**Background**

We inspect and repair subsea pipelines and wellheads, and we build our own remotely operated vehicles. The vehicles need a hydraulic manipulator arm with six axes and a parallel gripper, which a pilot works from a master station on the ship. It turns valves, carries tools and recovers dropped objects. Our technicians will build and service it.

**Goals**

- Lift 45 kg at full reach, with a reach of at least 1.15 m from the base's turning axis to the finger tips.
- Turn at least 160° at the base, at 60°/s or more.
- Roll the gripper without end, at 30 rpm or more, with at least 15 N m.
- Grip objects up to 90 mm across with at least 900 N.
- Report the angle of all six axes, and the load on the five that carry the hand, so that the pilot can feel it.
- Hold its pose and its grip if oil pressure or electric power fails.
- Let a technician change any control valve on deck with hand tools.

**Constraints**

- Mass: 59 kg in air.
- Width: no more than 500 mm with the arm pointing ahead, to fit between the vehicle's frames.
- Mounting: four M12 bolts on a 140 mm square.
- Oil: the vehicle supplies 207 bar and 11 L/min, through two hoses with JIC -6 ends.
- Electricity: 24 V, and no more than 30 W for everything on the arm. The servo driver sits in the vehicle.
- Environment: seawater to 3,000 m, with daily recovery to a wet deck.
- Volume: 20 a year.
- Cost: no more than €45,000 each for parts and assembly.

The designer's answer:

### What 45 kg at full reach asks of each joint

The payload weighs 441 N and hangs between the finger pads, 54 mm behind the tips. A small object lies up to 15 mm further out than a wide one, which adds at most 7 N m to each figure below. I set the links at 522, 261, 133 and 389 mm, with the elbow never straighter than 18°. That gives a reach of 1.29 m.

- **Shoulder axis:** 441 N × 1.24 m = 545 N m. The arm's own weight brings it to an estimated 700 N m.
- **Elbow:** 441 × 0.729 = 322 N m, or about 390 with the links.
- **Pitch:** 441 × 0.468 = 206 N m, or about 235.
- **Yaw:** next to nothing at full reach, where its axis is nearly upright; elsewhere less than 441 × 0.335 = 148 N m.

### Layout: what was weighed

| Choice | Taken | Rejected, and why |
|---|---|---|
| Large joints | Racks on a pinion | Ram on a lever: over 160° its lever falls to cos 80° = 0.17 of its best |
| Rack arrangement | Two racks in one plane, on opposite sides of the pinion | Two single-rack units in line: 78 mm more on each side, so 603 mm wide against 500 |
| Elbow drive | Actuator at the shoulder, with crank and push rod | Actuator at the elbow: 250 mm long over its caps on a 100 mm forearm, and two more hoses round the shoulder |
| Valves | On the turret | In the vehicle: fourteen pressure and return hoses round a turning base, not two |
| Roll drive | Hydraulic motor | Electric motor: 15 N m at 30 rpm is 47 W, over the 30 W allowed |
| Upper arm | Sand casting | Milled from solid: a 22 kg block (115 × 114 × 611 mm), with bays between the cross webs that a cutter can hardly reach |

### Three large drives from one set of sizes

Azimuth, shoulder and elbow share a 38 mm bore and a 15-tooth pinion of module 3. Each rack pushes with 20.7 N/mm² × 1,134 mm² = 23.5 kN. Two racks at 22.5 mm give 1,056 N m, or 950 after 10% friction. One actuator could hold the whole 700 N m, though the linkage passes the elbow's share to its own. So each has more than twice what the payload asks, as a reserve for dragging and snatch loads. The azimuth, which lifts nothing on a level vehicle, is held to 587 N m by its lock valve's reliefs, to spare the cast arm.

The azimuth valve passes 4 L/min, which moves the two racks at 29 mm/s and the base at 75°/s.

Four M6 tie rods hold each end cap: 23.5 kN / 4 / 20.1 mm² = 292 MPa, against a yield of 600. Their preload, and the threads' fatigue under pulsing pressure, are still to be worked out. The pinion's teeth stand a quarter pitch off, so one rack, turned over, serves both sides. Shoulder and elbow share housings, racks and barrels. Both measures serve the cost aim.

Steel racks would score aluminium bores, so each runs 0.2 mm clear all round, on a shoe along its back.

The turret turns on two 55 mm taper roller bearings. Their middles are 26 mm apart, so 700 N m loads each with at most 27 kN, against a static rating of about 70 kN.

### The rod that drives the elbow

Crank and forearm tail have equal levers of 102 mm. At full reach the rod stands at 30° to them, so the effective lever is 52 mm. The rod carries 390 / 0.052 = 7.5 kN with the payload and 20 kN at stall. A 20 × 24 mm aluminium rod buckles at π² × 71,000 × 16,000 / 522² = 41 kN.

### A wrist that turns without end

Pitch and yaw each use one rack in a 36 mm bore. Pitch gives 348 N m, or 296 after friction, against 235. A 32 mm bore would give 233. Yaw gives 269 against 148.

An 8 cc motor drives the roll shaft through 20 and 30 teeth. Its ideal torque is 8 × 20.7 / 2π × 1.5 = 40 N m, and I rate it at 20. The jaw's oil passes a swivel with three glide rings, so no hose limits the roll.

A 28 mm piston with an 18 mm rod pulls the finger links with 7.5 kN. The links are weakest with the jaws shut: 7,480 × 21 × 0.874 / (108 × 0.966) = 1,320 N, or 1,180 after friction. The jaws open 102 mm.

### Holding without pressure, and living at 300 bar

Under each of the seven servo valves lies a lock valve. When the supply fails its poppets close, and trapped oil holds the joint, save the roll, whose motor leaks inside. The lock valve's reliefs open at 230 bar, so a blow loads a drive by no more than 1.11 times its peak; only the azimuth's open earlier, at 115. That valve would fit the other stations too, so it is anodised red. A solenoid valve cuts the supply when its current goes.

Sensors, wiring and gear chambers lie in compensating oil at the sea's pressure, so no housing has to resist the depth. The vehicle must supply this oil from a compensator, through a third, low-pressure line that also drains the leakage.

### Materials and processes at 20 a year

| Pieces | Material | Process, and what it asks |
|---|---|---|
| Housings except the pitch housing, manifold, uprights, gripper body | 6061 | Milled and bored; long galleries drilled and plugged |
| Barrels | 6061 | Turned, then hard-anodised to size |
| Upper arm, valve covers | A356 | Sand cast; 1° and 1.5° of draft, machined faces |
| Forearm, yoke | 6061 tube | Sawn and milled |
| Pitch housing and cap, side plates, rod, links | 7075 | Milled |
| Racks, azimuth post, shoulder and elbow shafts, wrist pinions | 16MnCr5 | Toothed, case-hardened, ground; all but the racks nickel-plated |
| Roll gear and motor pinion | 42CrMo4 | Hobbed and hardened |
| Hub, crank, rod pins, drive caps, jaw piston, spool | Stainless, bought as super duplex (yield 550 MPa) | Turned or milled |
| Tie rods, tubes, fingers, roll shaft | 316 | Threaded, bent, milled, turned |
| Shoes | Laminate; bronze in the wrist | Turned, then milled away to a strip |

Valves, motor, bearings, lined bushes, seals, potentiometers, fittings and hoses are bought.

### Lines that must follow six joints

Drillings and twelve steel tubes feed the three large drives. Eight hoses loop round the shoulder and run up inside the arm to pitch, yaw, roll and jaw; the roll's brake will add a ninth. In the forearm the lines to the wrist fold back in an S, which should pay out 160 mm against the 110 that the joints draw; this is to be tested. Sensor leads from the wrist run in three oil-filled sheaths. One 34-pin connector serves the arm.

### Building and servicing it

1. Build the drum on its post and lower the azimuth actuator over the pinion.
2. Screw on the manifold from below. The base flange closes that access, so it goes on after the manifold.
3. Add valves, covers and uprights.
4. Stand arm and crank between the uprights, and slide both actuators in from the sides.
5. Pin on the forearm, connect the rod, and add yoke, wrist and gripper.
6. Lay the hoses, plug in the leads with the valve covers off, then fill and bleed. Each sensor is zeroed earlier, before it is closed in.

For service, 18 screws release a valve cover and four release a valve stack. A locating pin lets each valve on one way only.

### Check against the brief

The model that follows still lacks the roll's brake, a roll sensor without a gap, and the lighter manifold, housings and uprights called for below; all three changes hold up its release.

| Target | Verdict |
|---|---|
| 45 kg at full reach | Met on torque at every joint, with the payload centred in the jaws; pitch is tightest, 296 against at most 242 N m, to which each kilogram of the roll's brake adds 9.81 × 0.25 = 2.5 |
| Reach 1.15 m | Met, 1.29 m |
| Base 160°, 60°/s | Met, 180° and 75°/s |
| Roll 30 rpm, 15 N m, endless | Met, 40 rpm and 20 N m |
| Grip 90 mm, 900 N | Met, 102 mm and 1,180 N |
| Angles and loads | Loads met, with five pressure-sensor plates. Of the six potentiometers five meet the need, but the roll's **misses** it: its track covers 350°, so 10° of each turn go unread. A sensor that reads all 360° must replace it |
| Holds on failure | **Missed** on the roll. Lock valves hold the other five axes and the grip, with their creep to be tested, but none stops the roll motor's inner leakage. So the roll needs a spring-applied brake, still to be sized, released through a ninth hose by oil from behind the solenoid valve. The hose clamps are full and must be enlarged for it, and the roll housing must make room for the brake, which adds mass at the wrist. The jaw's oil also passes the swivel, whose seals leak a little, so how long the grip lasts must be measured; if it fades, the jaw needs an accumulator on its side of the lock valve |
| Valve change on deck | Met, but the arm must be propped, since the lock valve comes off with its stack, and the cover's compensating oil must be drained, refilled and bled. Two bleed screws on top of each lock valve, one for each line to its joint, let the trapped oil off, with the arm propped, before the stack's screws are loosened |
| 59 kg | **Missed**, about 67 kg estimated. The manifold, housings and uprights, about 20 kg together, must be milled out to shed 8 kg and what the roll's brake adds, and their strength worked out anew. That is over 40% of them, which is doubtful; if they can't give that much, would you accept a heavier arm? |
| 500 mm wide | Met, 447 mm over the sensor cans |
| Mounting, hose ends | Met for the bolts, supply and return; the compensating oil needs a third line, where the brief gives two: can your vehicle add it? Until you answer, this stays open |
| 30 W | Met, about 13 W for solenoid and board |
| Seawater to 3,000 m | Depth to be tested; it depends on the vehicle's compensator. Corrosion isn't settled: the model has anodising, plating and two zinc anodes, but the anodes' life and their electrical contact with each piece must be worked out |
| €45,000 | Not costed, so the parts must be priced before release; shared drive parts, the cast arm and standard valve faces serve it |

Weak spots; the cast arm and the driver's limits remain open, the rest I accept:

- The turret holds over half the mass, which is the price of carrying the valves and three drives there.
- With the azimuth stalled against a fixed object at the full 207 bar, the casting would twist 1.4° and reach 160 MPa against a yield of 165, with more in a few sharp corners. A blow would make it 160 × 1.11 = 178 MPa, so the azimuth's reliefs open at 115 bar, not 230: that leaves 160 × 115 / 207 = 89 MPa, a twist of 0.8°, and a stall torque of 587 N m instead of 1,056. The peaks in the corners and the casting's fatigue must be calculated, and a cast arm tested.
- The crank's racks allow 142° for shoulder and elbow together, so the driver in your vehicle must be set to keep their sum within that, and the folded hand off the base, before the arm first moves.
- The base has 0.4° of free play.
- At 11 L/min, only two large joints can run at full valve flow together.

design.py (build123d, millimetres) builds the pieces and their assembly, and ends with product, the parts list, where each made piece names the folder of its shop programs. Part 1 of 5:

FILE: design.py
"""A hydraulic manipulator arm with six axes and a parallel gripper."""
from collections import namedtuple
from functools import cache
from math import acos, asin, atan2, cos, degrees, hypot, pi, radians, sin, tan

from build123d import *


# ---------------------------------------------------------------- links, pose and travel
SHOULDER_Z, UPPER_ARM, FOREARM, YOKE, HAND = 353, 522, 261, 133, 389
ROLL_Z = 25  # roll axis above the middle of the yoke
MOUNT_Z = 27  # the mounting face, above the tips of its bolts
TURN, LEAN, PITCH, YAW, ROLL = 21.5, 10, 54, 33, -12
BEND = 90 - LEAN
AZIMUTH_RANGE, LEAN_RANGE, BEND_RANGE = (-90, 90), (-30, 90), (18, 128)
PITCH_RANGE, YAW_RANGE, ROLL_RANGE = (0, 100), (-52.5, 52.5), (-170, 170)
LEAN_MID, CRANK_MID, PITCH_MID = sum(LEAN_RANGE) / 2, 10, sum(PITCH_RANGE) / 2  # racks at mid stroke
OVERTRAVEL = 1.5  # degrees, at least, from the end of a range to its stop
PAYLOAD, SUPPLY_BAR, RELIEF_BAR, AZIMUTH_RELIEF = 45, 207, 230, 115  # the azimuth's reliefs spare the cast arm
EFFICIENCY, WRIST_EFFICIENCY = 0.9, 0.85  # a single rack presses on its shoe and on the pinion's bushes

# ---------------------------------------------------------------- fits and standard sizes
SLIP, RUN, TIGHT = 0.05, 0.1, 0.04  # taken off, or added to, a shaft's diameter
GRIP = 0.01  # interference of a ball bearing's ring: k5 on shafts, K7 in the roll housing; the 6907 outer rings are clamped in H7 seats
UNDER = 0.03  # a hole that grips a dowel is reamed this much under it
LEAD_IN, EDGE_BREAK = 0.5, 0.3  # the square edges of milled pieces are broken in their programs, or by tumbling
PITCH_OF = {2.5: 0.45, 3: 0.5, 4: 0.7, 5: 0.8, 6: 1, 8: 1.25, 10: 1.5, 12: 1.75}
CLEAR = {3: 3.4, 4: 4.5, 5: 5.5, 6: 6.6, 8: 9, 12: 13.5}
CAP_HEAD = {2.5: (4.5, 2), 3: (5.5, 2.5), 4: (7, 3), 5: (8.5, 4), 6: (10, 5), 8: (13, 6), 12: (18, 10)}  # across, key
SQUEEZED, GROOVE = 0.8, 1.3  # depth and width of an O-ring groove, in cords
GLIDE_DEPTH, GLIDE_W = 2.45, 2.2  # groove of a light-series glide seal, for all that slides or turns under oil pressure
SHOE_T, SHOE_SINK, RACK_CLEAR = 6, 1, 0.4  # every steel rack runs clear of its bore, on a shoe as long as itself with sunk screws
RAMP, RAMP_RISE = 30, 0.8  # the cones that lead a seal into its bore: degrees to the axis, and height
MOUTH_ANGLE, MOUTH_L = 20, 1.2  # ISO 3601-2 lead-in of the roll shaft and the wrist's cylinders: there it is wider than a free piston seal, which stays behind it at the stop
FACE_RING, FACE_GAP = 38, 0.2  # O-rings between uprights, hub, crank and bush keep the grease on the two shafts' ends, and the sea off them
GASKET_T, GASKET_GAP = 1.5, 1.2  # sheet rubber, free and screwed down
POT_D, POT_H, POT_FLANGE, POT_PCD, POT_PILOT = 13, 9.5, (23, 1.5), 18, (8, 1.5)  # potentiometer with two slotted ears
POT_SHAFT, POT_FLAT, POT_TRIM = 3, 1, 20  # its shaft, the flat from the axis, and the degrees each way that the slots give for zeroing
COUPLING_D, COUPLING_L, COUPLING_END = 6, 7, 24  # the rubber bush that drives it, and its far end from the mounting face
UNF_D, UNF_PITCH, UNF_DEPTH, UNF_SPOT, UNF_CONE = 14.29, 1.411, 12.7, (25, 0.5), (15.7, 2.5, 12)  # SAE J1926-1 port -6, 9/16-18 UNF; the O-ring's cone: across, deep, degrees
LINED_BUSH = (28, 11.5, 35, 1.5)  # ISO 3547 flanged bush for a 25 mm journal: outside, length, flange, its thickness
TUBE_D, TUBE_WALL, CONDUIT_D, HOSE_D, LEAD_D, SHEATH_D = 6, 1, 5, 6, 2, 6
NIPPLE_L, NIPPLE_STUD, NIPPLE_BORE = 10, 6, 3.5  # ends of the oil-filled 6 x 4 sheaths round the wrist's leads; each passes 30 to 100 mL/min per bar
CASE_BAR, VENT_HEAD = 0.4, (14, 4)  # the relief valves of the compensating oil
ANODE = (40, 10)  # zinc discs on bare seats, one on the manifold and one under the wrist
PORT_DEPTH, STUD, FITTING_H, TUBE_SEAT = 9.5, 8, 20, 8  # a tube ends TUBE_SEAT off the port's face

# ---------------------------------------------------------------- base
FLANGE, FLANGE_T, FLANGE_R, MOUNT_SQUARE = 178, 13, 8, 140
FOOT_D, FOOT_TOP, FOOT_PCD, POST_D, POST_PILOT = 104, 26, 82, 55, 40
TAPER_D, TAPER_W, TAPER_Z = 80, 17, (28, 54)  # 32911
DRUM_D, DRUM_Z, DRUM_PAD_Y, DRUM_PAD_R = 172, (15, 76), 72, 10
DRUM_HOLLOW = (56, 79, 60)  # inner radius, outer radius, roof
AZIMUTH_Z = 124

# ---------------------------------------------------------------- double-rack actuators
# Rack teeth are case-hardened, 25 degrees, on shifted pinions. The large ones bear 355 MPa at the root with the payload and 535 at stall.
RACK_ANGLE, BACKLASH, RACK_PLAY = 25, 0.1, 0.05  # with a shut valve the azimuth is free by 0.4 degrees
MODULE, TEETH, SHIFT, TIP_D, FACE, GAPS = 3, 15, 0.3, 51.5, 36, 11
PINION_R = MODULE * TEETH / 2
RACK_Y, BORE, BARREL_D, BARREL_SPIGOT, BARREL_SEAT = 29.5, 38, 46, 44, 6
PISTON_L, STUB_D, STUB_L, JOURNAL, NECK, HEX = 16, 12, 8, 35, 38, 30
BARREL_COAT = 0.05  # what hard anodising takes from the bore of a barrel or a wrist cylinder, and adds to a barrel's spigot
TIE_SQUARE, TIE_DEPTH, TIE_OUT, TIE_THREADS = 40, 9, 10, (12, 16)
CAP_SQUARE, CAP_T, CAP_SPIGOT = 52, 16, 6
HOUSING_Y, HOUSING_Z, LUG_Y, LUG_SCREW_Y = 56, 39, 68, 62
LUG_DOWEL = 10  # depth of a dowel on each side of a flange joint
POCKET_D, BALL_D, BALL_W, BALL_Z = 52, 55, 10, 27  # 6907
Actuator = namedtuple("Actuator", "name half cap rack screw_x lug")
AZIMUTH = Actuator("Azimuth", 46, 139, 80, 37.5, 14)  # half housing, cap's inner face, half rack, flange screws, flange
SHOULDER = Actuator("Shoulder", 40, 109, 57.5, 33, 12)
STOP_SPIGOT = round(SHOULDER.cap - SHOULDER.rack - PISTON_L - PINION_R * radians(LEAN_RANGE[1] - LEAN_MID + OVERTRAVEL), 1)  # stops the upper arm short of the hose elbows
ACTUATOR_X = 131
RETAINER_D, RETAINER_T, RETAINER_PCD, COVER_SEAL = 80, 5, 72, 58
CAN_D, CAN_L, CAN_WALL, CAN_FLANGE, CAN_BOSS, CAN_PORT = 64, 39, 6, 4, (22, 5), 20

# ---------------------------------------------------------------- manifold, valves and covers
MANIFOLD_X, MANIFOLD_Y, MANIFOLD_Z = 95, 108, (189, 251)
KEEL_Y, KEEL_Z, NOSE_X, NOSE_Y = 78, AZIMUTH_Z + HOUSING_Z, 55, 120
REAR_X, REAR_Y = 76, 120  # the pad for supply, return and connector
VALVE_X, VALVE_Z, RIM_Y, RIM_Z, RIM_R = 101, 211, 117, 55.5, 8
# Every valve and plate has the face of ISO 10372 size 01: four ports on a 12.2 circle, four M4 on 23.8 x 26.2, and a pin that lets it on one way only
VALVE_PORT, VALVE_BORE, VALVE_SCREW, VALVE_PIN, VALVE_PIN_HOLE = 6.1, 3.8, (11.9, 13.1), (-7.1, 7.1), 2.5
STATION, STAGGER, VALVE_SIZE, VALVE_GRIP = 36, 4, (33, 42), 7  # the right row lies further back, the left further ahead; a screw's length in the manifold
LOCK_T, SANDWICH_T, VALVE_HEIGHTS = 25, 20, {"Servo valve": (13, 39), "Solenoid valve": (18, 64)}  # a valve's flange and top
GALLERY_X, GALLERY_Z, GALLERY_D, INLET_X, INLET_Z = 86, 8.5, 7.8, 60, (209, 203)  # supply first
CROSS_Y, CROSS_Z, CROSS_MEET = 58, 7, 22  # the holes that join the left galleries to the right ones, and where their halves meet
JOG_X, JOG_Z = (45, 57), 231  # the pitch's and yaw's lines rise to a level of their own, in which they run to the front
LANE_X, LANE_Y, RISER_IN = (79, 69), 24, 1.5  # the two oil planes of an upright; the manifold's risers stand further from the gallery
LINE_Z, AZIMUTH_PORT, UNDERPASS = (183, 171), (72, 63), (-58, 175)  # the azimuth's two lines, and where one passes under the other
HOSE_X, HOSE_Y, HOSE_REAR_X = (13.5, 40.5), -107, (64, 50)
WIRE_Z, WIRE_Y, WIRE_D, WELL_D, CONDUIT_X = 239, 66, 12, 30, 82
FILL_PORT, NIPPLE_X = (76, -90), (26, 39, 52)
VENT_X, MANIFOLD_ANODE = -54, (22, REAR_Y, VALVE_Z)
SOCKET_AT, SOCKET_THREAD, LOOM_Y, LOOM_Z = (-30, 232), 25, 84, 237
COVER_DEPTH, COVER_Y, COVER_Z, COVER_WALL, COVER_R, COVER_RIM = 101, 99, 37.5, 4, 8, 5
COVER_SCREWS = [(y, z) for y in (-86, -52, -17, 17, 52, 86) for z in (-51, 51)] + [(y, z) for y in (-111.5, 111.5) for z in (-39, 0, 39)]
BOARD_SIZE, BOARD_Y, BOARD_HOLES, BOARD_T, STANDOFF = (70, 48), 57, (62, 38), 1.6, 15
UPRIGHT_X, UPRIGHT_Y, UPRIGHT_TOP = (62, ACTUATOR_X - HOUSING_Z), 40, SHOULDER_Z + LUG_Y
FOOT_Y, FOOT_H, FOOT_SCREW_Y, FOOT_SCREW_X, CONDUIT_Z = 62, 24, 52, (69.5, 84.5), 274
FOOT_DOWEL_Y = 36  # two dowels put each upright on the shoulder axis
LIP_SEAL = (47, 7)
GREASE_WAY = 4  # an open hole in each upright: the room round the shafts' ends is packed through it, and stays at the sea's pressure

# ---------------------------------------------------------------- upper arm and four-bar linkage
ARM_X, ARM_WALL, ARM_R = 57.5, 6, 15
ARM_FRONT, ARM_BACK = (-52, -44), (62, 47)  # at the shoulder and at the elbow
ARM_HOLE, ARM_HOLE_Z, ARM_HOLE_PITCH, ARM_NOTCH_Z, ARM_ENDS = 57, 124, 89, 402, (52, 37)
HUB_D, HUB_FLANGE, HUB_PCD, HUB_X = 46, 84, 64, (9.7, 41, 55, 61.8)  # nose, inside of the boss, seat, outside
ELBOW_BOSS, ELBOW_X, ELBOW_PIN, ELBOW_CAP, ELBOW_PCD = 64, (47, 58), 25, (53, 7), 36
ELBOW_SPIGOT, ELBOW_WELL = (18, 9), (13, 12)  # a cap's spigot in the pin, and the well of the screw that ties them
FRONT_WALL, FRONT_FILLET, FRONT_Z = 8, 16, (20, 70)  # above the hub's boss the front wall thickens, and its inside corners widen
WEB_T, WEB_HAUNCH, WEB_Z, WEB_WINDOW = 6, 3, (171, 349), (36, 60, 6)  # two cross webs keep the box square, and the hoses pass through their windows
CHEEK_IN, CHEEK_Z, CHEEK_RELIEF = 48, 290, (-28, -2)  # the fork's cheeks thicken inward, but not where the forearm folds in
NOTCH_SHOULDER = (-46, ARM_NOTCH_Z + 21)  # the front edge of the shoulders beside the elbow's notch; they rise inward as brackets
BACK_HOLE, BACK_NOTCH_R = 28, 30  # the back wall's windows lie beside the rod's trough, and its notches have wide corners
GUSSET_R, BEAD_RISE, BEAD_X, BEADS = 32, 39, 38, ((70, 125, 24), (398, 440, 24))  # they carry the azimuth's twist round the notches
TROUGH_Y, TROUGH_GAP, STOP_LEDGE = 33, 3, (-36, 26, 11)  # the rod's way in the back wall; the ledges that stop the forearm's tail, and run on as ribs into the back wall
CLAMP_SIZE, CLAMP_WINDOW, CLAMP_PITCH = (42, 14, 23.5), (24, 17), 33  # a saddle over eight hoses and three sheaths
ARM_CLAMP_X, ARM_CLAMPS, FORE_CLAMP = 21, ((158, 49), (362, 43)), (0, -62)  # height and face of each pad in the arm
LOOP_R, LOOP_Y, LOOP_LANE = 20, -100, 6.6  # the service loops in the forearm: radius, centre of the first bend, and spacing
ELBOW_BOW = (438, 68, 56)  # the hoses' slack under the elbow: where it starts, how far it crosses the arm, and how far it rises
TAIL = (100, 22)  # the tail's pin, behind and above the elbow
CRANK_R, ROD_PIN, ROD_BUSH = hypot(*TAIL), 20, 23  # the rod's pins bear 150 MPa with the payload and 415 at stall
PIN_D, PIN_HEAD, PIN_TIP, CRANK_PIN_HEAD = ROD_PIN - SLIP, 22, 12, 10
CLIP, CLIP_GROOVE, CLIP_COLLAR = (15, 29, 1.5, 12.6), 1.6, 3  # DIN 6799 size 15: groove, outside, thickness, mouth
ROD_X, ROD_T, ROD_W, ROD_EYE = -20, 20, 24, 18  # it buckles at 41 kN, twice what the elbow can push
CRANK_HUB, CRANK_X, FORK_X, CRANK_SLOT = 25, (-9.5, 40.5), (-38, 12), (52, 70)  # the slot is deeper above, where the rod lies at full reach
PILOT_X, PILOT_R, BUSH_L = -27, 2, 15  # the elbow shaft ends in a bush in the shoulder shaft, in line with the rod; the pilot's root bears 240 MPa at stall

# ---------------------------------------------------------------- forearm, pitch and yaw
FORE_W, FORE_WALL, FORE_R, FORE_Z, FORE_NOSE = 100, 12, 8, 3, -217
FORE_STEP, FORE_NARROW, FORE_DROP, FORE_HOLE, FORE_HOLE_Y, TAIL_R, FORE_HUB = -78, 45.4, 4, 63, -167, 24, (10, -8, 26)
WristDrive = namedtuple("WristDrive", "name module teeth shift tip pocket rack_y half rack gaps")
PITCH_DRIVE = WristDrive("Pitch", 3, 11, 0.35, 39.5, 40, 22.5, 55.5, 33.6, 6)  # the pinion's tips and pocket, the rack's axis, half cylinder, half rack
YAW_DRIVE = WristDrive("Yaw", 2.5, 12, 0.4, 36, 36.5, 21, 53, 31.8, 7)
W_FACE, W_BORE, W_HALF = 30, 36, YAW_DRIVE.half
W_PISTON, W_LAND, W_STUB = 7, 3.5, (14, 3.5)  # the land behind the seal bears 30 MPa; the teeth's side thrust stays 5 mm within the shoe's ends
W_JOURNAL, W_HEX, W_BUSH, W_FLOOR, FLOOR_BUSH = 25, 21, (28, 12, 33), 17, 10  # bush: outside, length, flange; the length of the lined bush in the pocket's floor
GLAND_D, GLAND_L, GLAND_HEAD, GLAND_BUSH, TRUNNION_D = 40, 25, 46, 15, 32
YOKE_X, YOKE_Z, YOKE_WALL, YOKE_SKIM, YOKE_R = 62, 56, 11, 1, 10  # the tube's wall is milled thinner inside, at the pivots
PITCH_IN, YAW_IN, END_PLAY = YOKE_X - YOKE_WALL, YOKE_Z - YOKE_WALL, 1.1
CHEEK_R, CHEEK_Y, EAR_R, EAR_Y, SKIM_Y = 40, -88, (30, 40), -68, -96  # top ear first
DRIVE_CAP, DRIVE_PCD, DRIVE_START, END_WASHER = (73, 4), 61, 31, (26, 6)
POT_CAN, POT_CAN_H, POT_CAVITY, LID_T, DOME_AT, DOME = 38, 15, 24, 4, (31, 33), (20, 11)  # the guide: distance and angle from the can; across and high
DOME_STEM, LEAD_Z, SLEEVE_HOLE, LID_THREAD, LID_STUD = 16, 5, 5.5, 25, 7
DOG = (3.5, 2.5, 16)  # point and length of the set screw that clocks and keeps a trunnion
HEAD_X, HEAD_Z, HEAD_REAR, HEAD_R, BOSS_R, PITCH_CAP_T, PITCH_CAP_BOSS = 37, (-2, 56), 61, 8, 27, 10, (28, 2)
TONGUE_X, TONGUE_Z, TONGUE_Y, TONGUE_R, TONGUE_SCREWS = 35, 17, 116, (3, 10.5), [(x, y) for x in (-15, 15) for y in (77, 103)]  # 40 MPa at its root with the payload
TONGUE_DOWELS, TONGUE_SEAT = [(-25, 90), (25, 90)], 9  # they take the yaw's stall, 520 N m in the joint's plane, at 135 MPa in shear; tight in the forearm, they slip into the tongue
DOWEL_POSITION = 0.02  # the zone that each of their four holes keeps to
PITCH_CAP_SCREWS = [(x, PITCH_DRIVE.rack_y + z) for x in (-21, 21) for z in (-15, 15)]
FEED_X, FEED_Z, PITCH_BLEED_X = -28, 25, 21.5
YAW_Y, YAW_Z, SIDE_T = (-50, 18), (-34, 28), 8.5
SIDE_CAP_SCREWS = [(y, z) for y in (-37.5, -4.5) for z in (-20, 20)]
SIDE_YAW_SCREWS, SIDE_ROLL_SCREWS = [(7, 8), (7, -27)], [(-92, 12), (-80, -42), (-128, 10), (-128, -44)]

# ---------------------------------------------------------------- roll and gripper
ROLL_Y, ROLL_BODY_Z, ROLL_CHAMFER, GEAR_COVER_Y = (-153, -71), (-66, 62), 16, -50
R_MODULE, R_TEETH, R_FACE, R_BACKLASH, GEAR_Y, CHAMBER_Y = 2, (30, 20), 9, 0.2, -76.5, -87
MOTOR_Z = ROLL_Z - R_MODULE * sum(R_TEETH) / 2
MOTOR_Y, MOTOR_PILOT, MOTOR_PCD, MOTOR_SHAFT, MOTOR_PORTS, MOTOR_CC = -92, 22, 33, 10, (-128, -145), 8
MOTOR_STEPS = [(44, ROLL_Y[0], -150), (42, -142, -136.5), (40, -125, -119.5)]  # bore, its mouth and its O-ring: no ring touches a port that it passes
ROLL_D, ROLL_BALL, ROLL_BALL_Y, SWIVEL_Y, SWIVEL_SEALS = 25, (47, 12), (-87, -134), (-110.5, -122.5), (-104.5, -116.5, -128.5)  # 6005
SWIVEL_RELIEF = (26.5, 4.6)  # the swivel's ports open into undercuts in the housing, between the grooves of its seals
SWIVEL_SINK = 4.5  # the mouths of the shaft's two cross holes are countersunk, to pass the seals
ROLL_FLANGE, ROLL_FLANGE_Y, ROLL_NOSE_Y, ROLL_PCD, JAW_FEED = 56, (-154, -162), -168, 45, 20.5
ROLL_DRAIN, ROLL_LEAD = 17.5, (29, 150)  # from the roll axis: the drain past the swivel; distance and angle of the sensor's nipple
GEAR_SCREWS = [(x, z) for x in (-39, 39) for z in (-58, -5, 47)]
ROLL_VENT = (W_HALF, -79, 37)
ROLL_ANODE = (-25, -95, ROLL_BODY_Z[0])
PORT_BLOCK_X, PORT_BLOCK_Y, PORT_BLOCK_Z, PORT_LANES, PORT_SCREWS = (8, 54), -116, -83, (16, 36), [(26, -126), (26, -137)]
SWIVEL_X, SWIVEL_Z = -79, (21, 54)  # the block on the left, through which the jaw's oil reaches the roll shaft
SWIVEL_LANES, SWIVEL_WAY_Z, SWIVEL_SCREWS = [(-61, 46), (-70, 29)], 30, [(-100, 38), (-141, 38)]
BODY_Z, SLOT_Z, CORE_X, CORE_Y = 40, 30, 30, -224
BODY_PLAN = [(45, -155, 4), (78, -208, 8), (78, -228, 8), (43, -261, 4)]
JAW_BORE, JAW_ROD, JAW_STOP, JAW_BORE_Y, JAW_PISTON_Y = 28, 18, 22, -204, (-191.8, -199.8)  # a collar stops the jaws open
JAW_STUD, STUD_ROOT_R = 8, 1  # the stud bears 205 MPa at full grip, and 330 with the yaw stalled on one finger
INNER_PIVOT, PIVOT_STEP, LINK, LINK_R, LINK_Z, JAW_PIN = (33, -246), (31, 22), 54, 10, 25, 8
LUG, LUG_ANGLE, LUG_R, LUG_Z = 21, 166, 6, 17
LUG_HOLLOW = (14, 7.5, 4.2)  # centre and radius of the hollows beside the lug's neck, which clear the spool's rims
OPENING, PAD_X, PAD_T, FINGER_Z, TIP_Z, FORK_Z = 102, 19, 3, 20, 7.5, 12
SPOOL_D, SPOOL_NECK, SPOOL_RIMS = 35, 11.4, (5, 7)  # rear rim first
OPEN_ANGLE = degrees(asin((OPENING / 2 + PAD_X - INNER_PIVOT[0]) / LINK))
SHUT_ANGLE = degrees(asin((PAD_X - INNER_PIVOT[0]) / LINK))
FINGER_AT = (OPENING / 2 + PAD_X, INNER_PIVOT[1] - LINK * cos(radians(OPEN_ANGLE)))
TIP_Y, TAPER_Y, PAD_Y, PAD_SCREWS = round(-HAND - FINGER_AT[1]), -36, -8, (-25, -74)
LUG_AT = (INNER_PIVOT[0] + LUG * cos(radians(LUG_ANGLE + OPEN_ANGLE)), INNER_PIVOT[1] + LUG * sin(radians(LUG_ANGLE + OPEN_ANGLE)))
JAW_STROKE = INNER_PIVOT[1] + LUG * sin(radians(LUG_ANGLE + SHUT_ANGLE)) - LUG_AT[1]
SPOOL_L = 2 * LUG_R + RUN + sum(SPOOL_RIMS)
SPOOL_Y = round(LUG_AT[1] + LUG_R + RUN / 2 + SPOOL_RIMS[0], 2)

# ================================================================ sketches and features
PX, NX, PY, NY, PZ, NZ = (1, 0, 0), (-1, 0, 0), (0, 1, 0), (0, -1, 0), (0, 0, 1), (0, 0, -1)
CUT, KEEP = Mode.SUBTRACT, Mode.INTERSECT
BOTH = (1, -1)


def polar(r, angle):
    return r * cos(radians(angle)), r * sin(radians(angle))


def ring(d, count, start=0):
    return [polar(d / 2, start + 360 * k / count) for k in range(count)]


def outline(*corners):
    """A sketch through corners (u, v), each rounded by a third value."""
    face = Face(Wire.make_polygon([(c[0], c[1], 0) for c in corners]))
    for u, v, r in [c for c in corners if len(c) > 2 and c[2]]:
        face = face.fillet_2d(r, [face.vertices().sort_by_distance((u, v, 0))[0]])
    return face


def oblong(u0, u1, v0, v1, r=0):
    return outline((u0, v0, r), (u1, v0, r), (u1, v1, r), (u0, v1, r))


def disc(d, u=0, v=0):
    return Pos(u, v) * Face(Wire.make_circle(d / 2))


def hex_corners(flats, turn=0):
    return ring(flats / cos(pi / 6), 6, 30 + turn)


def hexagon(flats):
    return outline(*hex_corners(flats))


def belt(*circles):
    """A sketch drawn anticlockwise round circles (u, v, r): r = 0 is a corner, r < 0 a hollow."""
    runs = []
    for (u0, v0, r0), (u1, v1, r1) in zip(circles, circles[1:] + circles[:1]):
        normal = atan2(v1 - v0, u1 - u0) - acos((r0 - r1) / hypot(u1 - u0, v1 - v0))
        n = Vector(cos(normal), sin(normal))
        runs.append((Vector(u0, v0) + n * r0, Vector(u1, v1) + n * r1))
    edges = []
    for (a, b), (c, _) in zip(runs, runs[1:] + runs[:1]):
        edges.append(Edge.make_line(a, b))
        if (c - b).length > 1e-6:
            edges.append(Edge.make_tangent_arc(b, (b - a).normalized(), c))
    return Face(Wire(edges))


def along_x(sketch, x0, x1, mode=Mode.ADD):
    """Extrudes a sketch in (y, z)."""
    extrude(Plane.YZ.offset(x0) * sketch, abs(x1 - x0), dir=(x1 - x0, 0, 0), mode=mode)


def along_y(sketch, y0, y1, mode=Mode.ADD):
    """Extrudes a sketch in (x, z)."""
    extrude(Plane.XZ.offset(-y0) * sketch, abs(y1 - y0), dir=(0, y1 - y0, 0), mode=mode)


def along_z(sketch, z0, z1, mode=Mode.ADD):
    """Extrudes a sketch in (x, y)."""
    extrude(Plane.XY.offset(z0) * sketch, abs(z1 - z0), dir=(0, 0, z1 - z0), mode=mode)


def half_section(corners):
    """A sketch through corners (diameter, height): a third value chamfers the corner, or rounds it if negative."""
    points = []
    for before, corner, after in zip(corners[-1:] + corners[:-1], corners, corners[1:] + corners[:1]):
        here, size = Vector(corner[0] / 2, corner[1]), corner[2] if len(corner) > 2 else 0
        if size > 0:
            points += [tuple(here + (Vector(c[0] / 2, c[1]) - here).normalized() * size)[:2] for c in (before, after)]
        else:
            points.append((here.X, here.Y, -size))
    return outline(*points)


def turned(*corners, axis=Axis.Z, mode=Mode.ADD):
    """Revolves a half section about a main axis."""
    across = Vector(PY) if axis == Axis.X else Vector(PX)
    revolve(Plane((0, 0, 0), x_dir=across, z_dir=across.cross(axis.direction)) * half_section(list(corners)), axis, mode=mode)


def groove(d, root, start, end):
    return [(d, start), (root, start), (root, end), (d, end)]


def seal_groove(d, bore, at, cord, way=1):
    """Corners of an O-ring groove in a shaft d that runs in a bore."""
    return groove(d, bore - 2 * SQUEEZED * cord, at - way * GROOVE * cord / 2, at + way * GROOVE * cord / 2)


def glide_groove(d, bore, at, way=1):
    """Corners of the groove of a glide seal."""
    return groove(d, bore - 2 * GLIDE_DEPTH, at - way * GLIDE_W / 2, at + way * GLIDE_W / 2)


def face_groove(at, way, inside, gap=0, cord=2):
    """Cuts the seat of an O-ring into a face, which may stand a gap off its mate."""
    extrude(Plane(at, z_dir=way) * (disc(inside + 2 * GROOVE * cord) - disc(inside)), SQUEEZED * cord - gap, dir=way, mode=CUT)


def gear(module, teeth, backlash, degrees_of_flank=20, shift=0, tip_d=0, start=90):
    """An involute wheel with a tooth on the start angle."""
    r, angle = module * teeth / 2, radians(degrees_of_flank)
    base, root, tip = r * cos(angle), r - (1.25 - shift) * module, tip_d / 2 or r + module
    thick = module * (pi / 2 + 2 * shift * tan(angle)) - backlash
    involute = lambda a: tan(a) - a
    half = lambda q: degrees(thick / (2 * r) + involute(angle) - involute(acos(min(base / q, 1))))
    low = max(base, root)
    radii = [low + (tip - low) * t for t in (0, 0.1, 0.3, 0.65, 1)]
    edges = []
    for k in range(teeth):
        a = start + 360 * k / teeth
        up, down = ([polar(q, a + side * half(q)) for q in radii] for side in (-1, 1))
        over = up + [polar(tip, a)] + down[::-1]
        feet = [polar(root, a - half(low)), polar(root, a + half(low)), polar(root, a + 360 / teeth - half(low))]
        edges += [Edge.make_three_point_arc(*over[n:n + 3]) for n in range(0, len(over) - 1, 2)]
        edges += [Edge.make_line(feet[0], up[0]), Edge.make_line(down[0], feet[1])] if low > root else []
        edges.append(Edge.make_three_point_arc(feet[1], polar(root, a + 180 / teeth), feet[2]))
    return Face(Wire(edges))


def rack_gaps(module, pitch_line, count, middle=0):
    """The gaps of a rack along x whose teeth point to -y."""
    width = lambda depth: pi * module / 4 - depth * tan(radians(RACK_ANGLE))
    side = [(width(depth), depth - pitch_line) for depth in (-1.2 * module, 1.25 * module)]
    gap = outline(*side, *[(-x, y) for x, y in side[::-1]])
    return Sketch([Pos(middle + (k - (count - 1) / 2) * pi * module, 0) * gap for k in range(count)])


def large_pinion():
    """Its teeth stand a quarter pitch off, so that one rack, turned over about its length, serves both sides."""
    return gear(MODULE, TEETH, BACKLASH, RACK_ANGLE, SHIFT, TIP_D, 90 + 90 / TEETH)


# A hole: its kind, mouth, direction, diameter, depth and, if it is tapped, pitch.
Bore = namedtuple("Bore", "kind at way d depth pitch", defaults=[0])
POINT, TAPER = {"blind": 140, "deep": 118}, {"cone": UNF_CONE[2], "ramp": RAMP, "mouth": MOUTH_ANGLE}


def step_in(at, way, depth):
    return tuple(a + w * depth for a, w in zip(at, way))


def through(at, way, d, depth):
    return [Bore("through", at, way, d, depth)]


def drilled(at, way, d, depth):
    return [Bore("deep" if depth > 11 * d else "blind", at, way, d, depth)]


def counterbored(at, way, size, depth, head):
    return [Bore("flat", at, way, CAP_HEAD[size][0] + 1, head)] + through(at, way, CLEAR[size], depth)


def countersunk(at, way, size, depth):
    return [Bore("sink", at, way, 2.24 * size, 1.12 * size)] + through(at, way, CLEAR[size], depth)


def sunk(at, way, size, depth, below):
    """A countersink that lies below a face which is not flat."""
    return [Bore("sink", step_in(at, way, -below), way, 2.24 * size + 2 * below, 1.12 * size + below)] + through(at, way, CLEAR[size], depth)


def tapped(at, way, d, depth, pitch=0, core=None):
    """A blind thread over a deeper core hole; core = 0 where a passage of the core's size goes on."""
    pitch = pitch or PITCH_OF[d]
    core = depth + 2 * pitch if core is None else core
    return [Bore("tap", at, way, d, depth, pitch)] + ([Bore("blind", at, way, round((d - pitch) * 20) / 20, core)] if core else [])


def tapped_through(at, way, d, depth, pitch=0):
    return [Bore("tap through", at, way, d, depth, pitch or PITCH_OF[d])]


def reamed(at, way, d, depth, blind=False):
    return [Bore("ream", at, way, d, depth), Bore("blind", at, way, round((d - 0.2) * 20) / 20, depth + 1)] if blind else [Bore("ream through", at, way, d, depth)]


def seat(at, way, d, depth, open_end=False):
    return [Bore("seat through" if open_end else "seat", at, way, d, depth)]


def ramped(at, way, d, depth):
    """The next smaller step of a bore, with a cone at its mouth."""
    return [Bore("step", at, way, d, depth), Bore("ramp", at, way, d + 2 * RAMP_RISE, RAMP_RISE / tan(radians(RAMP)))]


def cylinder_bore(at, way, d, depth, open_end=False):
    """A bore that piston seals are pushed into, with a slim cone at each mouth."""
    mouths = [(at, way)] + [(step_in(at, way, depth), tuple(-w for w in way))] * open_end
    return [Bore("step through" if open_end else "step", at, way, d, depth)] + [Bore("mouth", *mouth, d + 2 * MOUTH_L * tan(radians(MOUTH_ANGLE)), MOUTH_L) for mouth in mouths]


def line_bored(half, z, d):
    """One bore along x through both cheeks of a fork, with a lead-in at each end."""
    return seat((half, 0, z), NX, d, 2 * half, True) + [Bore("seat mouth", (-half, 0, z), PX, d, 1)]


SEAT_DEPTH = SQUEEZED * 1.5


def seal_seat(at, way, inside, room=0):
    """The recess of an O-ring, 1.5 thick, round a hole; round a shank it needs more room."""
    return [Bore("flat", at, way, inside + 3 + room, SEAT_DEPTH)]


def port(at, way, size, d, depth):
    """A fine-threaded mouth for a fitting or plug, and the passage behind it."""
    return tapped(at, way, size, PORT_DEPTH, 1, PORT_DEPTH + 1.6) + (drilled(at, way, d, depth) if depth else [])


def sae_port(at, way, d, depth):
    """Spot face, cone for the adapter's O-ring, thread and passage."""
    face = step_in(at, way, UNF_SPOT[1])
    return [Bore("flat", at, way, *UNF_SPOT), Bore("cone", face, way, *UNF_CONE[:2])] + tapped(face, way, UNF_D, UNF_DEPTH, UNF_PITCH) + drilled(at, way, d, depth)


def pot_holes(at, way, ears, wall=0):
    """The threads for a potentiometer's two ears, and its pilot if the wall goes through."""
    spots = [step_in(at, ears, side * POT_PCD / 2) for side in BOTH]
    return table([tapped_through(spot, way, 2.5, wall) if wall else tapped(spot, way, 2.5, 5) for spot in spots], reamed(at, way, POT_PILOT[0], wall) if wall else [])


def coupling_seat(at, way, gap):
    """In the end of a shaft that lies a gap below the potentiometer's face."""
    return reamed(at, way, COUPLING_D, COUPLING_END - gap, True)


@cache
def hole_shape(kind, d, depth):
    lead = LEAD_IN if kind.startswith("seat") else 0
    tip = d / 2 / tan(radians(POINT[kind] / 2)) if kind in POINT else 0
    mouth = [(0, 0), (d + 2 * lead, 0), (d, lead)] if lead else [(0, 0), (d, 0)]
    corners = mouth + ([] if kind == "sink" else [(d - 2 * depth * tan(radians(TAPER.get(kind, 0))), depth)]) + [(0, depth + tip)]
    return Solid.revolve(Plane.XZ * half_section(corners), 360, Axis.Z)


def cut_holes(holes):
    for batch in dict.fromkeys((h.kind, h.way) for h in holes):
        add([Plane(h.at, z_dir=h.way).location * hole_shape(h.kind, h.d, h.depth) for h in holes if (h.kind, h.way) == batch], mode=CUT)


def table(*groups):
    """One list of holes from holes and lists of holes."""
    return [h for g in groups for h in ([g] if isinstance(g, Bore) else table(*g))]


# ================================================================ base
MOUNT_HOLES = [(x * MOUNT_SQUARE / 2, y * MOUNT_SQUARE / 2) for x in BOTH for y in BOTH]
FOOT_SCREWS, FOOT_DOWELS = ring(FOOT_PCD, 10), ring(FOOT_PCD, 2, 90)
FLANGE_HOLES = table(
    [through((x, y, FLANGE_T), NZ, CLEAR[12], FLANGE_T) for x, y in MOUNT_HOLES],
    [countersunk((x, y, 0), PZ, 6, FLANGE_T) for x, y in FOOT_SCREWS],
    [reamed((x, y, FLANGE_T), NZ, 8 - UNDER, FLANGE_T) for x, y in FOOT_DOWELS],
    seat((0, 0, FLANGE_T), NZ, POST_PILOT, FLANGE_T, True))


def make_base_flange():
    with BuildPart() as piece:
        with BuildSketch():
            RectangleRounded(FLANGE, FLANGE, FLANGE_R)
        extrude(amount=FLANGE_T)
        chamfer(piece.edges().group_by(Axis.Z)[-1], 1)
        cut_holes(FLANGE_HOLES)
    return piece.part


POST_TOP, POST_NUT_Z, POST_SEAL_Z = AZIMUTH_Z + BALL_Z + BALL_W, TAPER_Z[1] + TAPER_W, (DRUM_Z[0] + FOOT_TOP) / 2 + 0.5
POST_HOLES = table(
    [tapped((x, y, FLANGE_T), PZ, 6, 8.5) for x, y in FOOT_SCREWS],
    [reamed((x, y, FLANGE_T), PZ, 8 + SLIP, 9, True) for x, y in FOOT_DOWELS])
POT_GAP = HOUSING_Z + RETAINER_T - BALL_Z - BALL_W
POST_CENTRE = table(coupling_seat((0, 0, POST_TOP), NZ, POT_GAP), drilled((0, 0, 5), PZ, 24, 70))


def post_blank():
    with BuildPart() as piece:
        turned((0, 5), (POST_PILOT - SLIP, 5, 1), (POST_PILOT - SLIP, FLANGE_T), (FOOT_D - 0.3, FLANGE_T, LEAD_IN),
               *seal_groove(FOOT_D - 0.3, FOOT_D, POST_SEAL_Z, 3), (FOOT_D - 0.3, FOOT_TOP, LEAD_IN), (64, FOOT_TOP), (64, TAPER_Z[0]), (POST_D + TIGHT, TAPER_Z[0]),
               *groove(POST_D + TIGHT, POST_D - 3, POST_NUT_Z - 5, POST_NUT_Z - 1)[:3], (POST_D, POST_NUT_Z - 1), (POST_D, POST_NUT_Z + 12, 1.5), (NECK, POST_NUT_Z + 12),
               (NECK, AZIMUTH_Z + BALL_Z), (JOURNAL + GRIP, AZIMUTH_Z + BALL_Z), (JOURNAL + GRIP, POST_TOP, 1), (0, POST_TOP))
    return piece.part


def make_azimuth_post():
    with BuildPart() as piece:
        add(post_blank())
        along_z(large_pinion(), AZIMUTH_Z - FACE / 2, AZIMUTH_Z + FACE / 2)
        cut_holes(POST_HOLES + POST_CENTRE)
    return piece.part


def lug_screws(unit):
    return [(x * unit.screw_x, y * LUG_SCREW_Y) for x in (-1, 0, 1) for y in BOTH]


def lug_dowels(unit):
    """Two dowels carry an actuator's torque into what it is screwed to."""
    return [(-unit.screw_x / 2, y * LUG_SCREW_Y) for y in BOTH]


def dowel_seat(at, way):
    return reamed(at, way, 6 - UNDER, LUG_DOWEL + 0.5, True)


DRUM_TOP, PAD_SEAL = AZIMUTH_Z - HOUSING_Z, 83
DRUM_HOLES = table([through((x, y, DRUM_TOP), NZ, CLEAR[6], DRUM_TOP - DRUM_HOLLOW[2]) for x, y in lug_screws(AZIMUTH)], [dowel_seat((x, y, DRUM_TOP), NZ) for x, y in lug_dowels(AZIMUTH)])


@cache
def drum_blank():
    low, high, cup = TAPER_Z[0] + TAPER_W, TAPER_Z[1], TAPER_D - TIGHT
    with BuildPart() as piece:
        turned((FOOT_D, DRUM_Z[0], 1), (DRUM_D, DRUM_Z[0], 1), (DRUM_D, DRUM_TOP, 0.3), (cup, DRUM_TOP, LEAD_IN), (cup, high), (73, high),
               (73, low), (cup, low), (cup, TAPER_Z[0], LEAD_IN), (FOOT_D, TAPER_Z[0]))
    return piece.part


def make_base_drum():
    inner, outer, roof = DRUM_HOLLOW
    pad, rim = AZIMUTH.half + 2, DRUM_D / 2 + 1
    with BuildPart() as piece:
        add(drum_blank())
        along_z(disc(DRUM_D + 4) - oblong(-pad, pad, -rim, rim), DRUM_Z[1], DRUM_TOP, CUT)
        along_x(oblong(-rim, rim, DRUM_Z[1], DRUM_TOP + 1) - outline((rim, DRUM_Z[1]), (DRUM_PAD_Y, DRUM_TOP, DRUM_PAD_R), (-DRUM_PAD_Y, DRUM_TOP, DRUM_PAD_R), (-rim, DRUM_Z[1])), -pad, pad, CUT)
        along_z(disc(2 * outer) - disc(2 * inner), DRUM_Z[0], roof, CUT)
        face_groove((0, 0, DRUM_TOP), NZ, PAD_SEAL)
        cut_holes(DRUM_HOLES)
    return piece.part


# ================================================================ double-rack actuators: shaft along z, racks along x
TIE_RODS = [(y * TIE_SQUARE / 2, z * TIE_SQUARE / 2) for y in BOTH for z in BOTH]
RETAINER_SCREWS = ring(RETAINER_PCD, 4, 45)


def flanges(unit):
    return BOTH if unit is AZIMUTH else (-1,)


def housing_holes(unit):
    ends = [(side * unit.half, y * RACK_Y, (-side, 0, 0)) for side in BOTH for y in BOTH]
    return table(
        [seat((x, y, 0), way, BARREL_SPIGOT, BARREL_SEAT) for x, y, way in ends],
        [seat((unit.half - BARREL_SEAT, y * RACK_Y, 0), NX, BORE, 2 * (unit.half - BARREL_SEAT), True) for y in BOTH],
        [tapped((x, y + u, v), way, 6, TIE_DEPTH + 1.5) for x, y, way in ends for u, v in TIE_RODS],
        seat((0, 0, HOUSING_Z), NZ, BALL_D, HOUSING_Z - BALL_Z),
        [tapped((x, y, HOUSING_Z), NZ, 4, 8.5) for x, y in RETAINER_SCREWS],
        [through((x, y, side * HOUSING_Z), (0, 0, -side), CLEAR[6], unit.lug) for side in flanges(unit) for x, y in lug_screws(unit)],
        [reamed((x, y, side * HOUSING_Z), (0, 0, -side), 6 + SLIP, unit.lug) for side in flanges(unit) for x, y in lug_dowels(unit)],
        seat((0, 0, -HOUSING_Z), PZ, BALL_D, HOUSING_Z - BALL_Z) if unit is SHOULDER else [])


def housing(unit):
    with BuildPart() as piece:
        Box(2 * unit.half, 2 * HOUSING_Y, 2 * HOUSING_Z)
        for side in flanges(unit):
            along_z(oblong(-unit.half, unit.half, -LUG_Y, LUG_Y), side * HOUSING_Z, side * (HOUSING_Z - unit.lug))
        Cylinder(POCKET_D / 2, 2 * HOUSING_Z, mode=CUT)
        face_groove((0, 0, HOUSING_Z), NZ, COVER_SEAL)
        if unit is SHOULDER:
            face_groove((0, 0, -HOUSING_Z), PZ, COVER_SEAL)
        cut_holes(housing_holes(unit))
    return piece.part


def make_azimuth_housing():
    return housing(AZIMUTH)


def make_shoulder_housing():
    return housing(SHOULDER)


RACK_LINE, RACK_MIDDLE = RACK_Y - PINION_R - SHIFT * MODULE, -pi * MODULE / 4  # pitch line, from the rack's axis; the middle gap


def shoe_screws(bore, half):
    """Where the heads of a shoe's screws lie, on a rack of that half length."""
    return [(side * round(0.6 * half), bore / 2 - SHOE_SINK, 0) for side in BOTH]


def rack_holes(bore, half):
    return table([tapped((x, bore / 2 - SHOE_T, 0), NY, 4, 8.5) for x, _, _ in shoe_screws(bore, half)])


def shoe_holes(bore, half):
    return table([sunk(at, NY, 4, SHOE_T - SHOE_SINK, SHOE_SINK) for at in shoe_screws(bore, half)])


def shoe(bore, half):
    """On the rack's back, between its pistons, it takes the teeth's side thrust to the bore."""
    with BuildPart() as piece:
        along_x(disc(bore - RACK_PLAY) & oblong(bore / 2 - SHOE_T, bore, -bore, bore), RUN - half, half - RUN)
        cut_holes(shoe_holes(bore, half))
    return piece.part


def make_azimuth_shoe():
    return shoe(BORE, AZIMUTH.rack)


def make_shoulder_shoe():
    return shoe(BORE, SHOULDER.rack)


def rack_blank(bore, half, stub, long):
    end = [(bore - RACK_CLEAR, half, LEAD_IN), (stub + TIGHT, half), (stub + TIGHT, half + long, LEAD_IN), (0, half + long)]
    with BuildPart() as piece:
        turned(*end, *[(c[0], -c[1], *c[2:]) for c in end[::-1]], axis=Axis.X)
    return piece.part


def large_rack_blank(unit):
    return rack_blank(BORE, unit.rack, STUB_D, STUB_L)


def rack(unit):
    with BuildPart() as piece:
        add(large_rack_blank(unit))
        along_x(oblong(-BORE, -RACK_LINE - MODULE, -BORE, BORE), -unit.rack, unit.rack, CUT)
        along_x(oblong(BORE / 2 - SHOE_T, BORE, -BORE, BORE), -unit.rack, unit.rack, CUT)
        along_z(rack_gaps(MODULE, RACK_LINE, GAPS, RACK_MIDDLE), -BORE, BORE, CUT)
        cut_holes(rack_holes(BORE, unit.rack))
    return piece.part


def make_azimuth_rack():
    return rack(AZIMUTH)


def make_shoulder_rack():
    return rack(SHOULDER)


PISTON_SEAL = 11


def make_piston():
    with BuildPart() as piece:
        turned((STUB_D, 0, LEAD_IN), (BORE - RUN, 0, LEAD_IN), *glide_groove(BORE - RUN, BORE, PISTON_SEAL), (BORE - RUN, PISTON_L, 1),
               (0, PISTON_L), (0, STUB_L + 1), (STUB_D, STUB_L + 1))
    return piece.part


def barrel(unit):
    length, shoulder = unit.cap - unit.half + BARREL_SEAT, BARREL_SEAT + 0.3
    bore, spigot = BORE + BARREL_COAT, BARREL_SPIGOT - SLIP - BARREL_COAT
    with BuildPart() as piece:
        turned((bore, 0, LEAD_IN), (spigot, 0, LEAD_IN), *seal_groove(spigot, BARREL_SPIGOT, BARREL_SEAT / 2, 1.5), (spigot, shoulder),
               (BARREL_D, shoulder, 0.3), (BARREL_D, length, 0.3), (bore, length, 0.8))
    return piece.part


def make_azimuth_barrel():
    return barrel(AZIMUTH)


def make_shoulder_barrel():
    return barrel(SHOULDER)


def cap_holes(spigot):
    return table([through((x, y, CAP_T), NZ, CLEAR[6], CAP_T) for x, y in TIE_RODS], port((0, 0, CAP_T), NZ, 10, 4, 0), through((0, 0, CAP_T), NZ, 4, CAP_T + spigot + 1))


def end_cap(spigot):
    """Its spigot is the piston's stop."""
    with BuildPart() as piece:
        with BuildSketch():
            RectangleRounded(CAP_SQUARE, CAP_SQUARE, 1.5)
        extrude(amount=CAP_T)
        turned((0, 0), (BORE - SLIP, 0), *seal_groove(BORE - SLIP, BORE, -CAP_SPIGOT / 2, 2, -1), (BORE - SLIP, -spigot, LEAD_IN), (0, -spigot))
        cut_holes(cap_holes(spigot))
    return piece.part


def make_end_cap():
    return end_cap(CAP_SPIGOT)


def make_stop_cap():
    return end_cap(STOP_SPIGOT)


def tie_length(unit):
    return unit.cap + CAP_T + TIE_OUT - unit.half + TIE_DEPTH


def tie_rod(unit):
    with BuildPart() as piece:
        turned((0, 0), (6, 0, 0.6), (6, tie_length(unit), 0.6), (0, tie_length(unit)))
    return piece.part


def make_azimuth_tie_rod():
    return tie_rod(AZIMUTH)


def make_shoulder_tie_rod():
    return tie_rod(SHOULDER)


SHAFT_TOP, HEX_ROOT = BALL_Z + BALL_W, HUB_X[1] - ACTUATOR_X
SHOULDER_END, ELBOW_END, PILOT_END = (x - ACTUATOR_X for x in (-PILOT_X - BUSH_L, CRANK_X[0], PILOT_X))

SHAFT_CENTRE, PILOT_SEAT = coupling_seat((0, 0, SHAFT_TOP), NZ, POT_GAP), (ROD_BUSH, SHOULDER_END + BUSH_L + 2)


def shaft_blank(*end):
    d = JOURNAL + GRIP
    with BuildPart() as piece:
        turned(*end, (d, -BALL_Z), (NECK, -BALL_Z), (NECK, BALL_Z), (d, BALL_Z), (d, SHAFT_TOP, 1), (0, SHAFT_TOP))
    return piece.part


def shoulder_shaft_blank():
    d, floor = PILOT_SEAT
    return shaft_blank((0, floor), (d, floor), (d, SHOULDER_END, LEAD_IN), (JOURNAL + GRIP, SHOULDER_END, 2))


def elbow_shaft_blank(stock=0):
    """With stock for grinding on the pilot, its fillet and its shoulder."""
    d, step = PIN_D + 2 * stock, ELBOW_END - stock
    return shaft_blank((0, PILOT_END), (d, PILOT_END, 1), (d, step, stock - PILOT_R), (JOURNAL + GRIP, step, 2 + stock))


def pinion_shaft(blank, end):
    with BuildPart() as piece:
        add(blank)
        along_z(disc(NECK) - hexagon(HEX - SLIP), end, HEX_ROOT, CUT)
        along_z(large_pinion(), -FACE / 2, FACE / 2)
        cut_holes(SHAFT_CENTRE)
    return piece.part


def make_shoulder_shaft():
    return pinion_shaft(shoulder_shaft_blank(), SHOULDER_END)


def make_elbow_shaft():
    return pinion_shaft(elbow_shaft_blank(), ELBOW_END)


RETAINER_HOLES = table([through((x, y, RETAINER_T), NZ, CLEAR[4], RETAINER_T) for x, y in RETAINER_SCREWS], pot_holes((0, 0, RETAINER_T), NZ, PY, RETAINER_T),
                       through((-POT_D, 0, RETAINER_T), NZ, 3, RETAINER_T))  # lets the compensating oil into the gear chamber


def retainer_blank():
    spigot = BALL_Z + BALL_W - HOUSING_Z
    with BuildPart() as piece:
        turned((0, 0), (48, 0), (48, spigot), (BALL_D - RUN, spigot, LEAD_IN), (BALL_D - RUN, 0), (RETAINER_D, 0, 0.3), (RETAINER_D, RETAINER_T, 0.3), (0, RETAINER_T))
    return piece.part


def make_bearing_retainer():
    with BuildPart() as piece:
        add(retainer_blank())
        face_groove((0, 0, RETAINER_T), NZ, COVER_SEAL - 4)
        cut_holes(RETAINER_HOLES)
    return piece.part


CAN_FLAT = CAN_D / 2 - 1
CAN_HOLES = table([through((x, y, 0), PZ, CLEAR[4], CAN_FLANGE) for x, y in RETAINER_SCREWS],
                  tapped_through((0, 0, CAN_L + CAN_BOSS[1]), NZ, 6, CAN_BOSS[1] + 4),
                  Bore("flat", (0, -CAN_D / 2, CAN_PORT), PY, 16, CAN_D / 2 - CAN_FLAT), tapped_through((0, -CAN_FLAT, CAN_PORT), PY, 8, CAN_WALL, 1))


def can_blank():
    boss, high = CAN_BOSS
    with BuildPart() as piece:
        turned((CAN_D - 2 * CAN_WALL, 0, LEAD_IN), (RETAINER_D, 0, 0.3), (RETAINER_D, CAN_FLANGE, LEAD_IN), (CAN_D, CAN_FLANGE), (CAN_D, CAN_L, -3), (boss, CAN_L),
               (boss, CAN_L + high, -1.5), (0, CAN_L + high), (0, CAN_L - 4), (CAN_D - 2 * CAN_WALL, CAN_L - 4))
    return piece.part


def make_sensor_can():
    with BuildPart() as piece:
        add(can_blank())
        cut_holes(CAN_HOLES)
    return piece.part


# ================================================================ manifold, covers, uprights
# Valve stations: side, place along the face, valve, plate under it; every servo valve stands on a lock valve too. Pressure port above, return below, A and B between them.
STATIONS = {"roll": (1, -2, "Servo valve", None), "pitch": (1, -1, "Servo valve", "Sensor plate"), "elbow": (1, 0, "Servo valve", "Sensor plate"),
            "azimuth": (1, 1, "Servo valve", "Sensor plate"), "supply": (1, 2, "Solenoid valve", None),
            "jaw": (-1, -2, "Servo valve", "Reducing valve"), "yaw": (-1, -1, "Servo valve", "Sensor plate"), "shoulder": (-1, 0, "Servo valve", "Sensor plate")}
VALVE_SCREWS = [(u * VALVE_SCREW[0], v * VALVE_SCREW[1]) for u in BOTH for v in BOTH]
TOP = MANIFOLD_Z[1]
P_Z, T_Z = VALVE_Z + GALLERY_Z, VALVE_Z - GALLERY_Z
STATION_Y = {name: place * STATION + side * STAGGER for name, (side, place, _, _) in STATIONS.items()}
PORT_Y = {name: (y - VALVE_PORT, y + VALVE_PORT) for name, y in STATION_Y.items()}  # the port ahead first
AZIMUTH_Y = PORT_Y["azimuth"]
HOSE_PORTS = [(s * x, y) for s, name in zip(BOTH, ("roll", "jaw")) for x, y in zip(HOSE_X + HOSE_REAR_X, (HOSE_Y, HOSE_Y, *PORT_Y[name]))]
JOGS = [(s, *line) for s, name in zip(BOTH, ("pitch", "yaw")) for line in zip(JOG_X, HOSE_X[::-1], PORT_Y[name])]
UPRIGHT_LANES = list(zip(LANE_X, PORT_Y["elbow"][::-1]))
RISER_X = tuple(x - RISER_IN for x in LANE_X)
INLETS = [(s * INLET_X, REAR_Y, z) for s, z in zip(BOTH, INLET_Z)]
BOARD_SCREWS = [(BOARD_Y + u * BOARD_HOLES[0] / 2, VALVE_Z + v * BOARD_HOLES[1] / 2) for u in BOTH for v in BOTH]
# Construction holes, each closed by a plug: mouth, way, thread, diameter, depth.
PLUGGED = [((s * GALLERY_X, e * MANIFOLD_Y, z), (0, -e, 0), 10, GALLERY_D, MANIFOLD_Y + 0.5) for s in BOTH for e in BOTH for z in (P_Z, T_Z)]
PLUGGED += [((s * VALVE_X, CROSS_Y, VALVE_Z + e * CROSS_Z), (-s, 0, 0), size, d, VALVE_X - s * CROSS_MEET + 0.5) for s, size, d in zip(BOTH, (8, 10), (6.8, 8.9)) for e in BOTH]
PLUGGED += [((s * VALVE_X, y, z), (-s, 0, 0), 10, 7.5, VALVE_X + 0.5) for s in BOTH for y, z in zip(AZIMUTH_Y, LINE_Z)]
PLUGGED += [((s * jog, y, TOP), NZ, 10, 8.9, TOP - VALVE_Z + 2.5) for s, jog, _, y in JOGS]
PLUGGED += [((s * VALVE_X, y, JOG_Z), (-s, 0, 0), 8, 6.5, VALVE_X - x + 1) for s, _, x, y in JOGS[1::2]]
PLUGGED += [((s * x, -NOSE_Y, JOG_Z), PY, 8, 7, NOSE_Y + y + 2) for s, _, x, y in JOGS]
PLUGGED += [((x, -KEEL_Y, z), PY, 10, d, KEEL_Y + y - 3) for x, y, z, d in zip((AZIMUTH_PORT[0], UNDERPASS[0]), AZIMUTH_Y, LINE_Z, (8, 8.9))]
PLUGGED += [((-s * AZIMUTH_PORT[0], KEEL_Y, LINE_Z[0]), NY, 10, 7, KEEL_Y - y) for s, y in zip(BOTH, AZIMUTH_Y)]
PLUGGED += [((AZIMUTH_PORT[0], AZIMUTH_Y[0], TOP), NZ, 8, 6.5, TOP - LINE_Z[0]), ((AZIMUTH_PORT[0], AZIMUTH_Y[1], KEEL_Z), PZ, 8, 5.5, VALVE_Z - KEEL_Z),
            ((-VALVE_X, -AZIMUTH_PORT[1], UNDERPASS[1]), PX, 8, 4.5, VALVE_X + UNDERPASS[0] + 2)]


def station_holes(name):
    side, place = STATIONS[name][:2]
    face = lambda u, v: (side * VALVE_X, STATION_Y[name] + u, VALVE_Z + v)
    way = (-side, 0, 0)
    ends = {-2: HOSE_REAR_X, -1: [x + 3 for x in JOG_X], 0: RISER_X[::-side], 1: (AZIMUTH_PORT[0],) * 2, 2: (None, INLET_X)}[place]
    return table([tapped(face(u, v), way, 4, VALVE_GRIP + 1.2, core=VALVE_GRIP + 2.4) for u, v in VALVE_SCREWS],
                 drilled(face(side * VALVE_PIN[0], VALVE_PIN[1]), way, VALVE_PIN_HOLE, VALVE_PIN_HOLE),
                 [drilled(face(0, v * VALVE_PORT), way, VALVE_BORE, VALVE_X - GALLERY_X) for v in BOTH],
                 [drilled(face(u * VALVE_PORT, 0), way, VALVE_BORE, VALVE_X - x) for u, x in zip((-1, 1), ends) if x])


MANIFOLD_HOLES = table(
    [station_holes(name) for name in STATIONS],
    [port(at, way, size, d, depth) for at, way, size, d, depth in PLUGGED],
    [port((x, y, TOP), NZ, 10, 4, TOP - (JOG_Z if y == HOSE_Y else VALVE_Z)) for x, y in HOSE_PORTS],
    [drilled((s * (x - RISER_IN), s * y, TOP), NZ, 4, TOP - VALVE_Z) for s in BOTH for x, y in UPRIGHT_LANES],
    [port((s * AZIMUTH_PORT[0], e * AZIMUTH_PORT[1], KEEL_Z), PZ, 10, 5, LINE_Z[0] - KEEL_Z) for s in BOTH for e in BOTH],
    [sae_port(at, NY, 8, REAR_Y - y) for at, y in zip(INLETS, (PORT_Y["supply"][1] - 2.5, CROSS_Y))],
    [dowel_seat((s * FOOT_SCREW_X[1], e * FOOT_DOWEL_Y, TOP), NZ) for s in BOTH for e in BOTH],
    [tapped((s * x, e * FOOT_SCREW_Y, TOP), NZ, 8, 18) for s in BOTH for e in BOTH for x in FOOT_SCREW_X],
    [tapped((x, y, KEEL_Z), PZ, 6, 12.5) for x, y in lug_screws(AZIMUTH)], [dowel_seat((x, y, KEEL_Z), PZ) for x, y in lug_dowels(AZIMUTH)],
    [tapped_through((s * VALVE_X, y, VALVE_Z + z), (-s, 0, 0), 4, VALVE_X - MANIFOLD_X) for s in BOTH for y, z in COVER_SCREWS],
    [tapped((-VALVE_X, y, z), PX, 3, 7) for y, z in BOARD_SCREWS],
    [Bore("flat", (x, y, KEEL_Z), PZ, 8, RETAINER_T + 4.5) for x, y in RETAINER_SCREWS], tapped(MANIFOLD_ANODE, NY, 6, 12),
    # ways for the wiring, which lie in the compensating oil
    seat((0, 0, KEEL_Z), PZ, RETAINER_D + RUN, RETAINER_T + 0.2), Bore("flat", (0, 0, KEEL_Z), PZ, WELL_D, WIRE_Z + 6 - KEEL_Z),
    [drilled((s * VALVE_X, WIRE_Y, WIRE_Z), (-s, 0, 0), WIRE_D, VALVE_X + 1) for s in BOTH], tapped((0, REAR_Y, WIRE_Z), NY, 12, 12.3, 1.5, REAR_Y - 8),
    [drilled((s * CONDUIT_X, 0, TOP), NZ, 6, TOP - WIRE_Z) + drilled((s * VALVE_X, 0, WIRE_Z), (-s, 0, 0), 7, VALVE_X - CONDUIT_X + 2) for s in BOTH],
    [tapped((x, WIRE_Y, TOP), NZ, 8, NIPPLE_STUD + 1.5, 1, TOP - WIRE_Z) for x in (*NIPPLE_X, VENT_X)],
    Bore("flat", (SOCKET_AT[0], REAR_Y, SOCKET_AT[1]), NY, SOCKET_THREAD - 1.5, 18), tapped((SOCKET_AT[0], REAR_Y, SOCKET_AT[1]), NY, SOCKET_THREAD, 14.5, 1.5, 0),
    drilled((SOCKET_AT[0], REAR_Y, LOOM_Z), NY, WIRE_D, REAR_Y - LOOM_Y + 4), drilled((-VALVE_X, LOOM_Y, WIRE_Z), PX, WIRE_D, VALVE_X + SOCKET_AT[0]),
    port((*FILL_PORT, TOP), NZ, 12, 6, 0), drilled((VALVE_X, FILL_PORT[1], WIRE_Z), NX, 6, VALVE_X - FILL_PORT[0]))
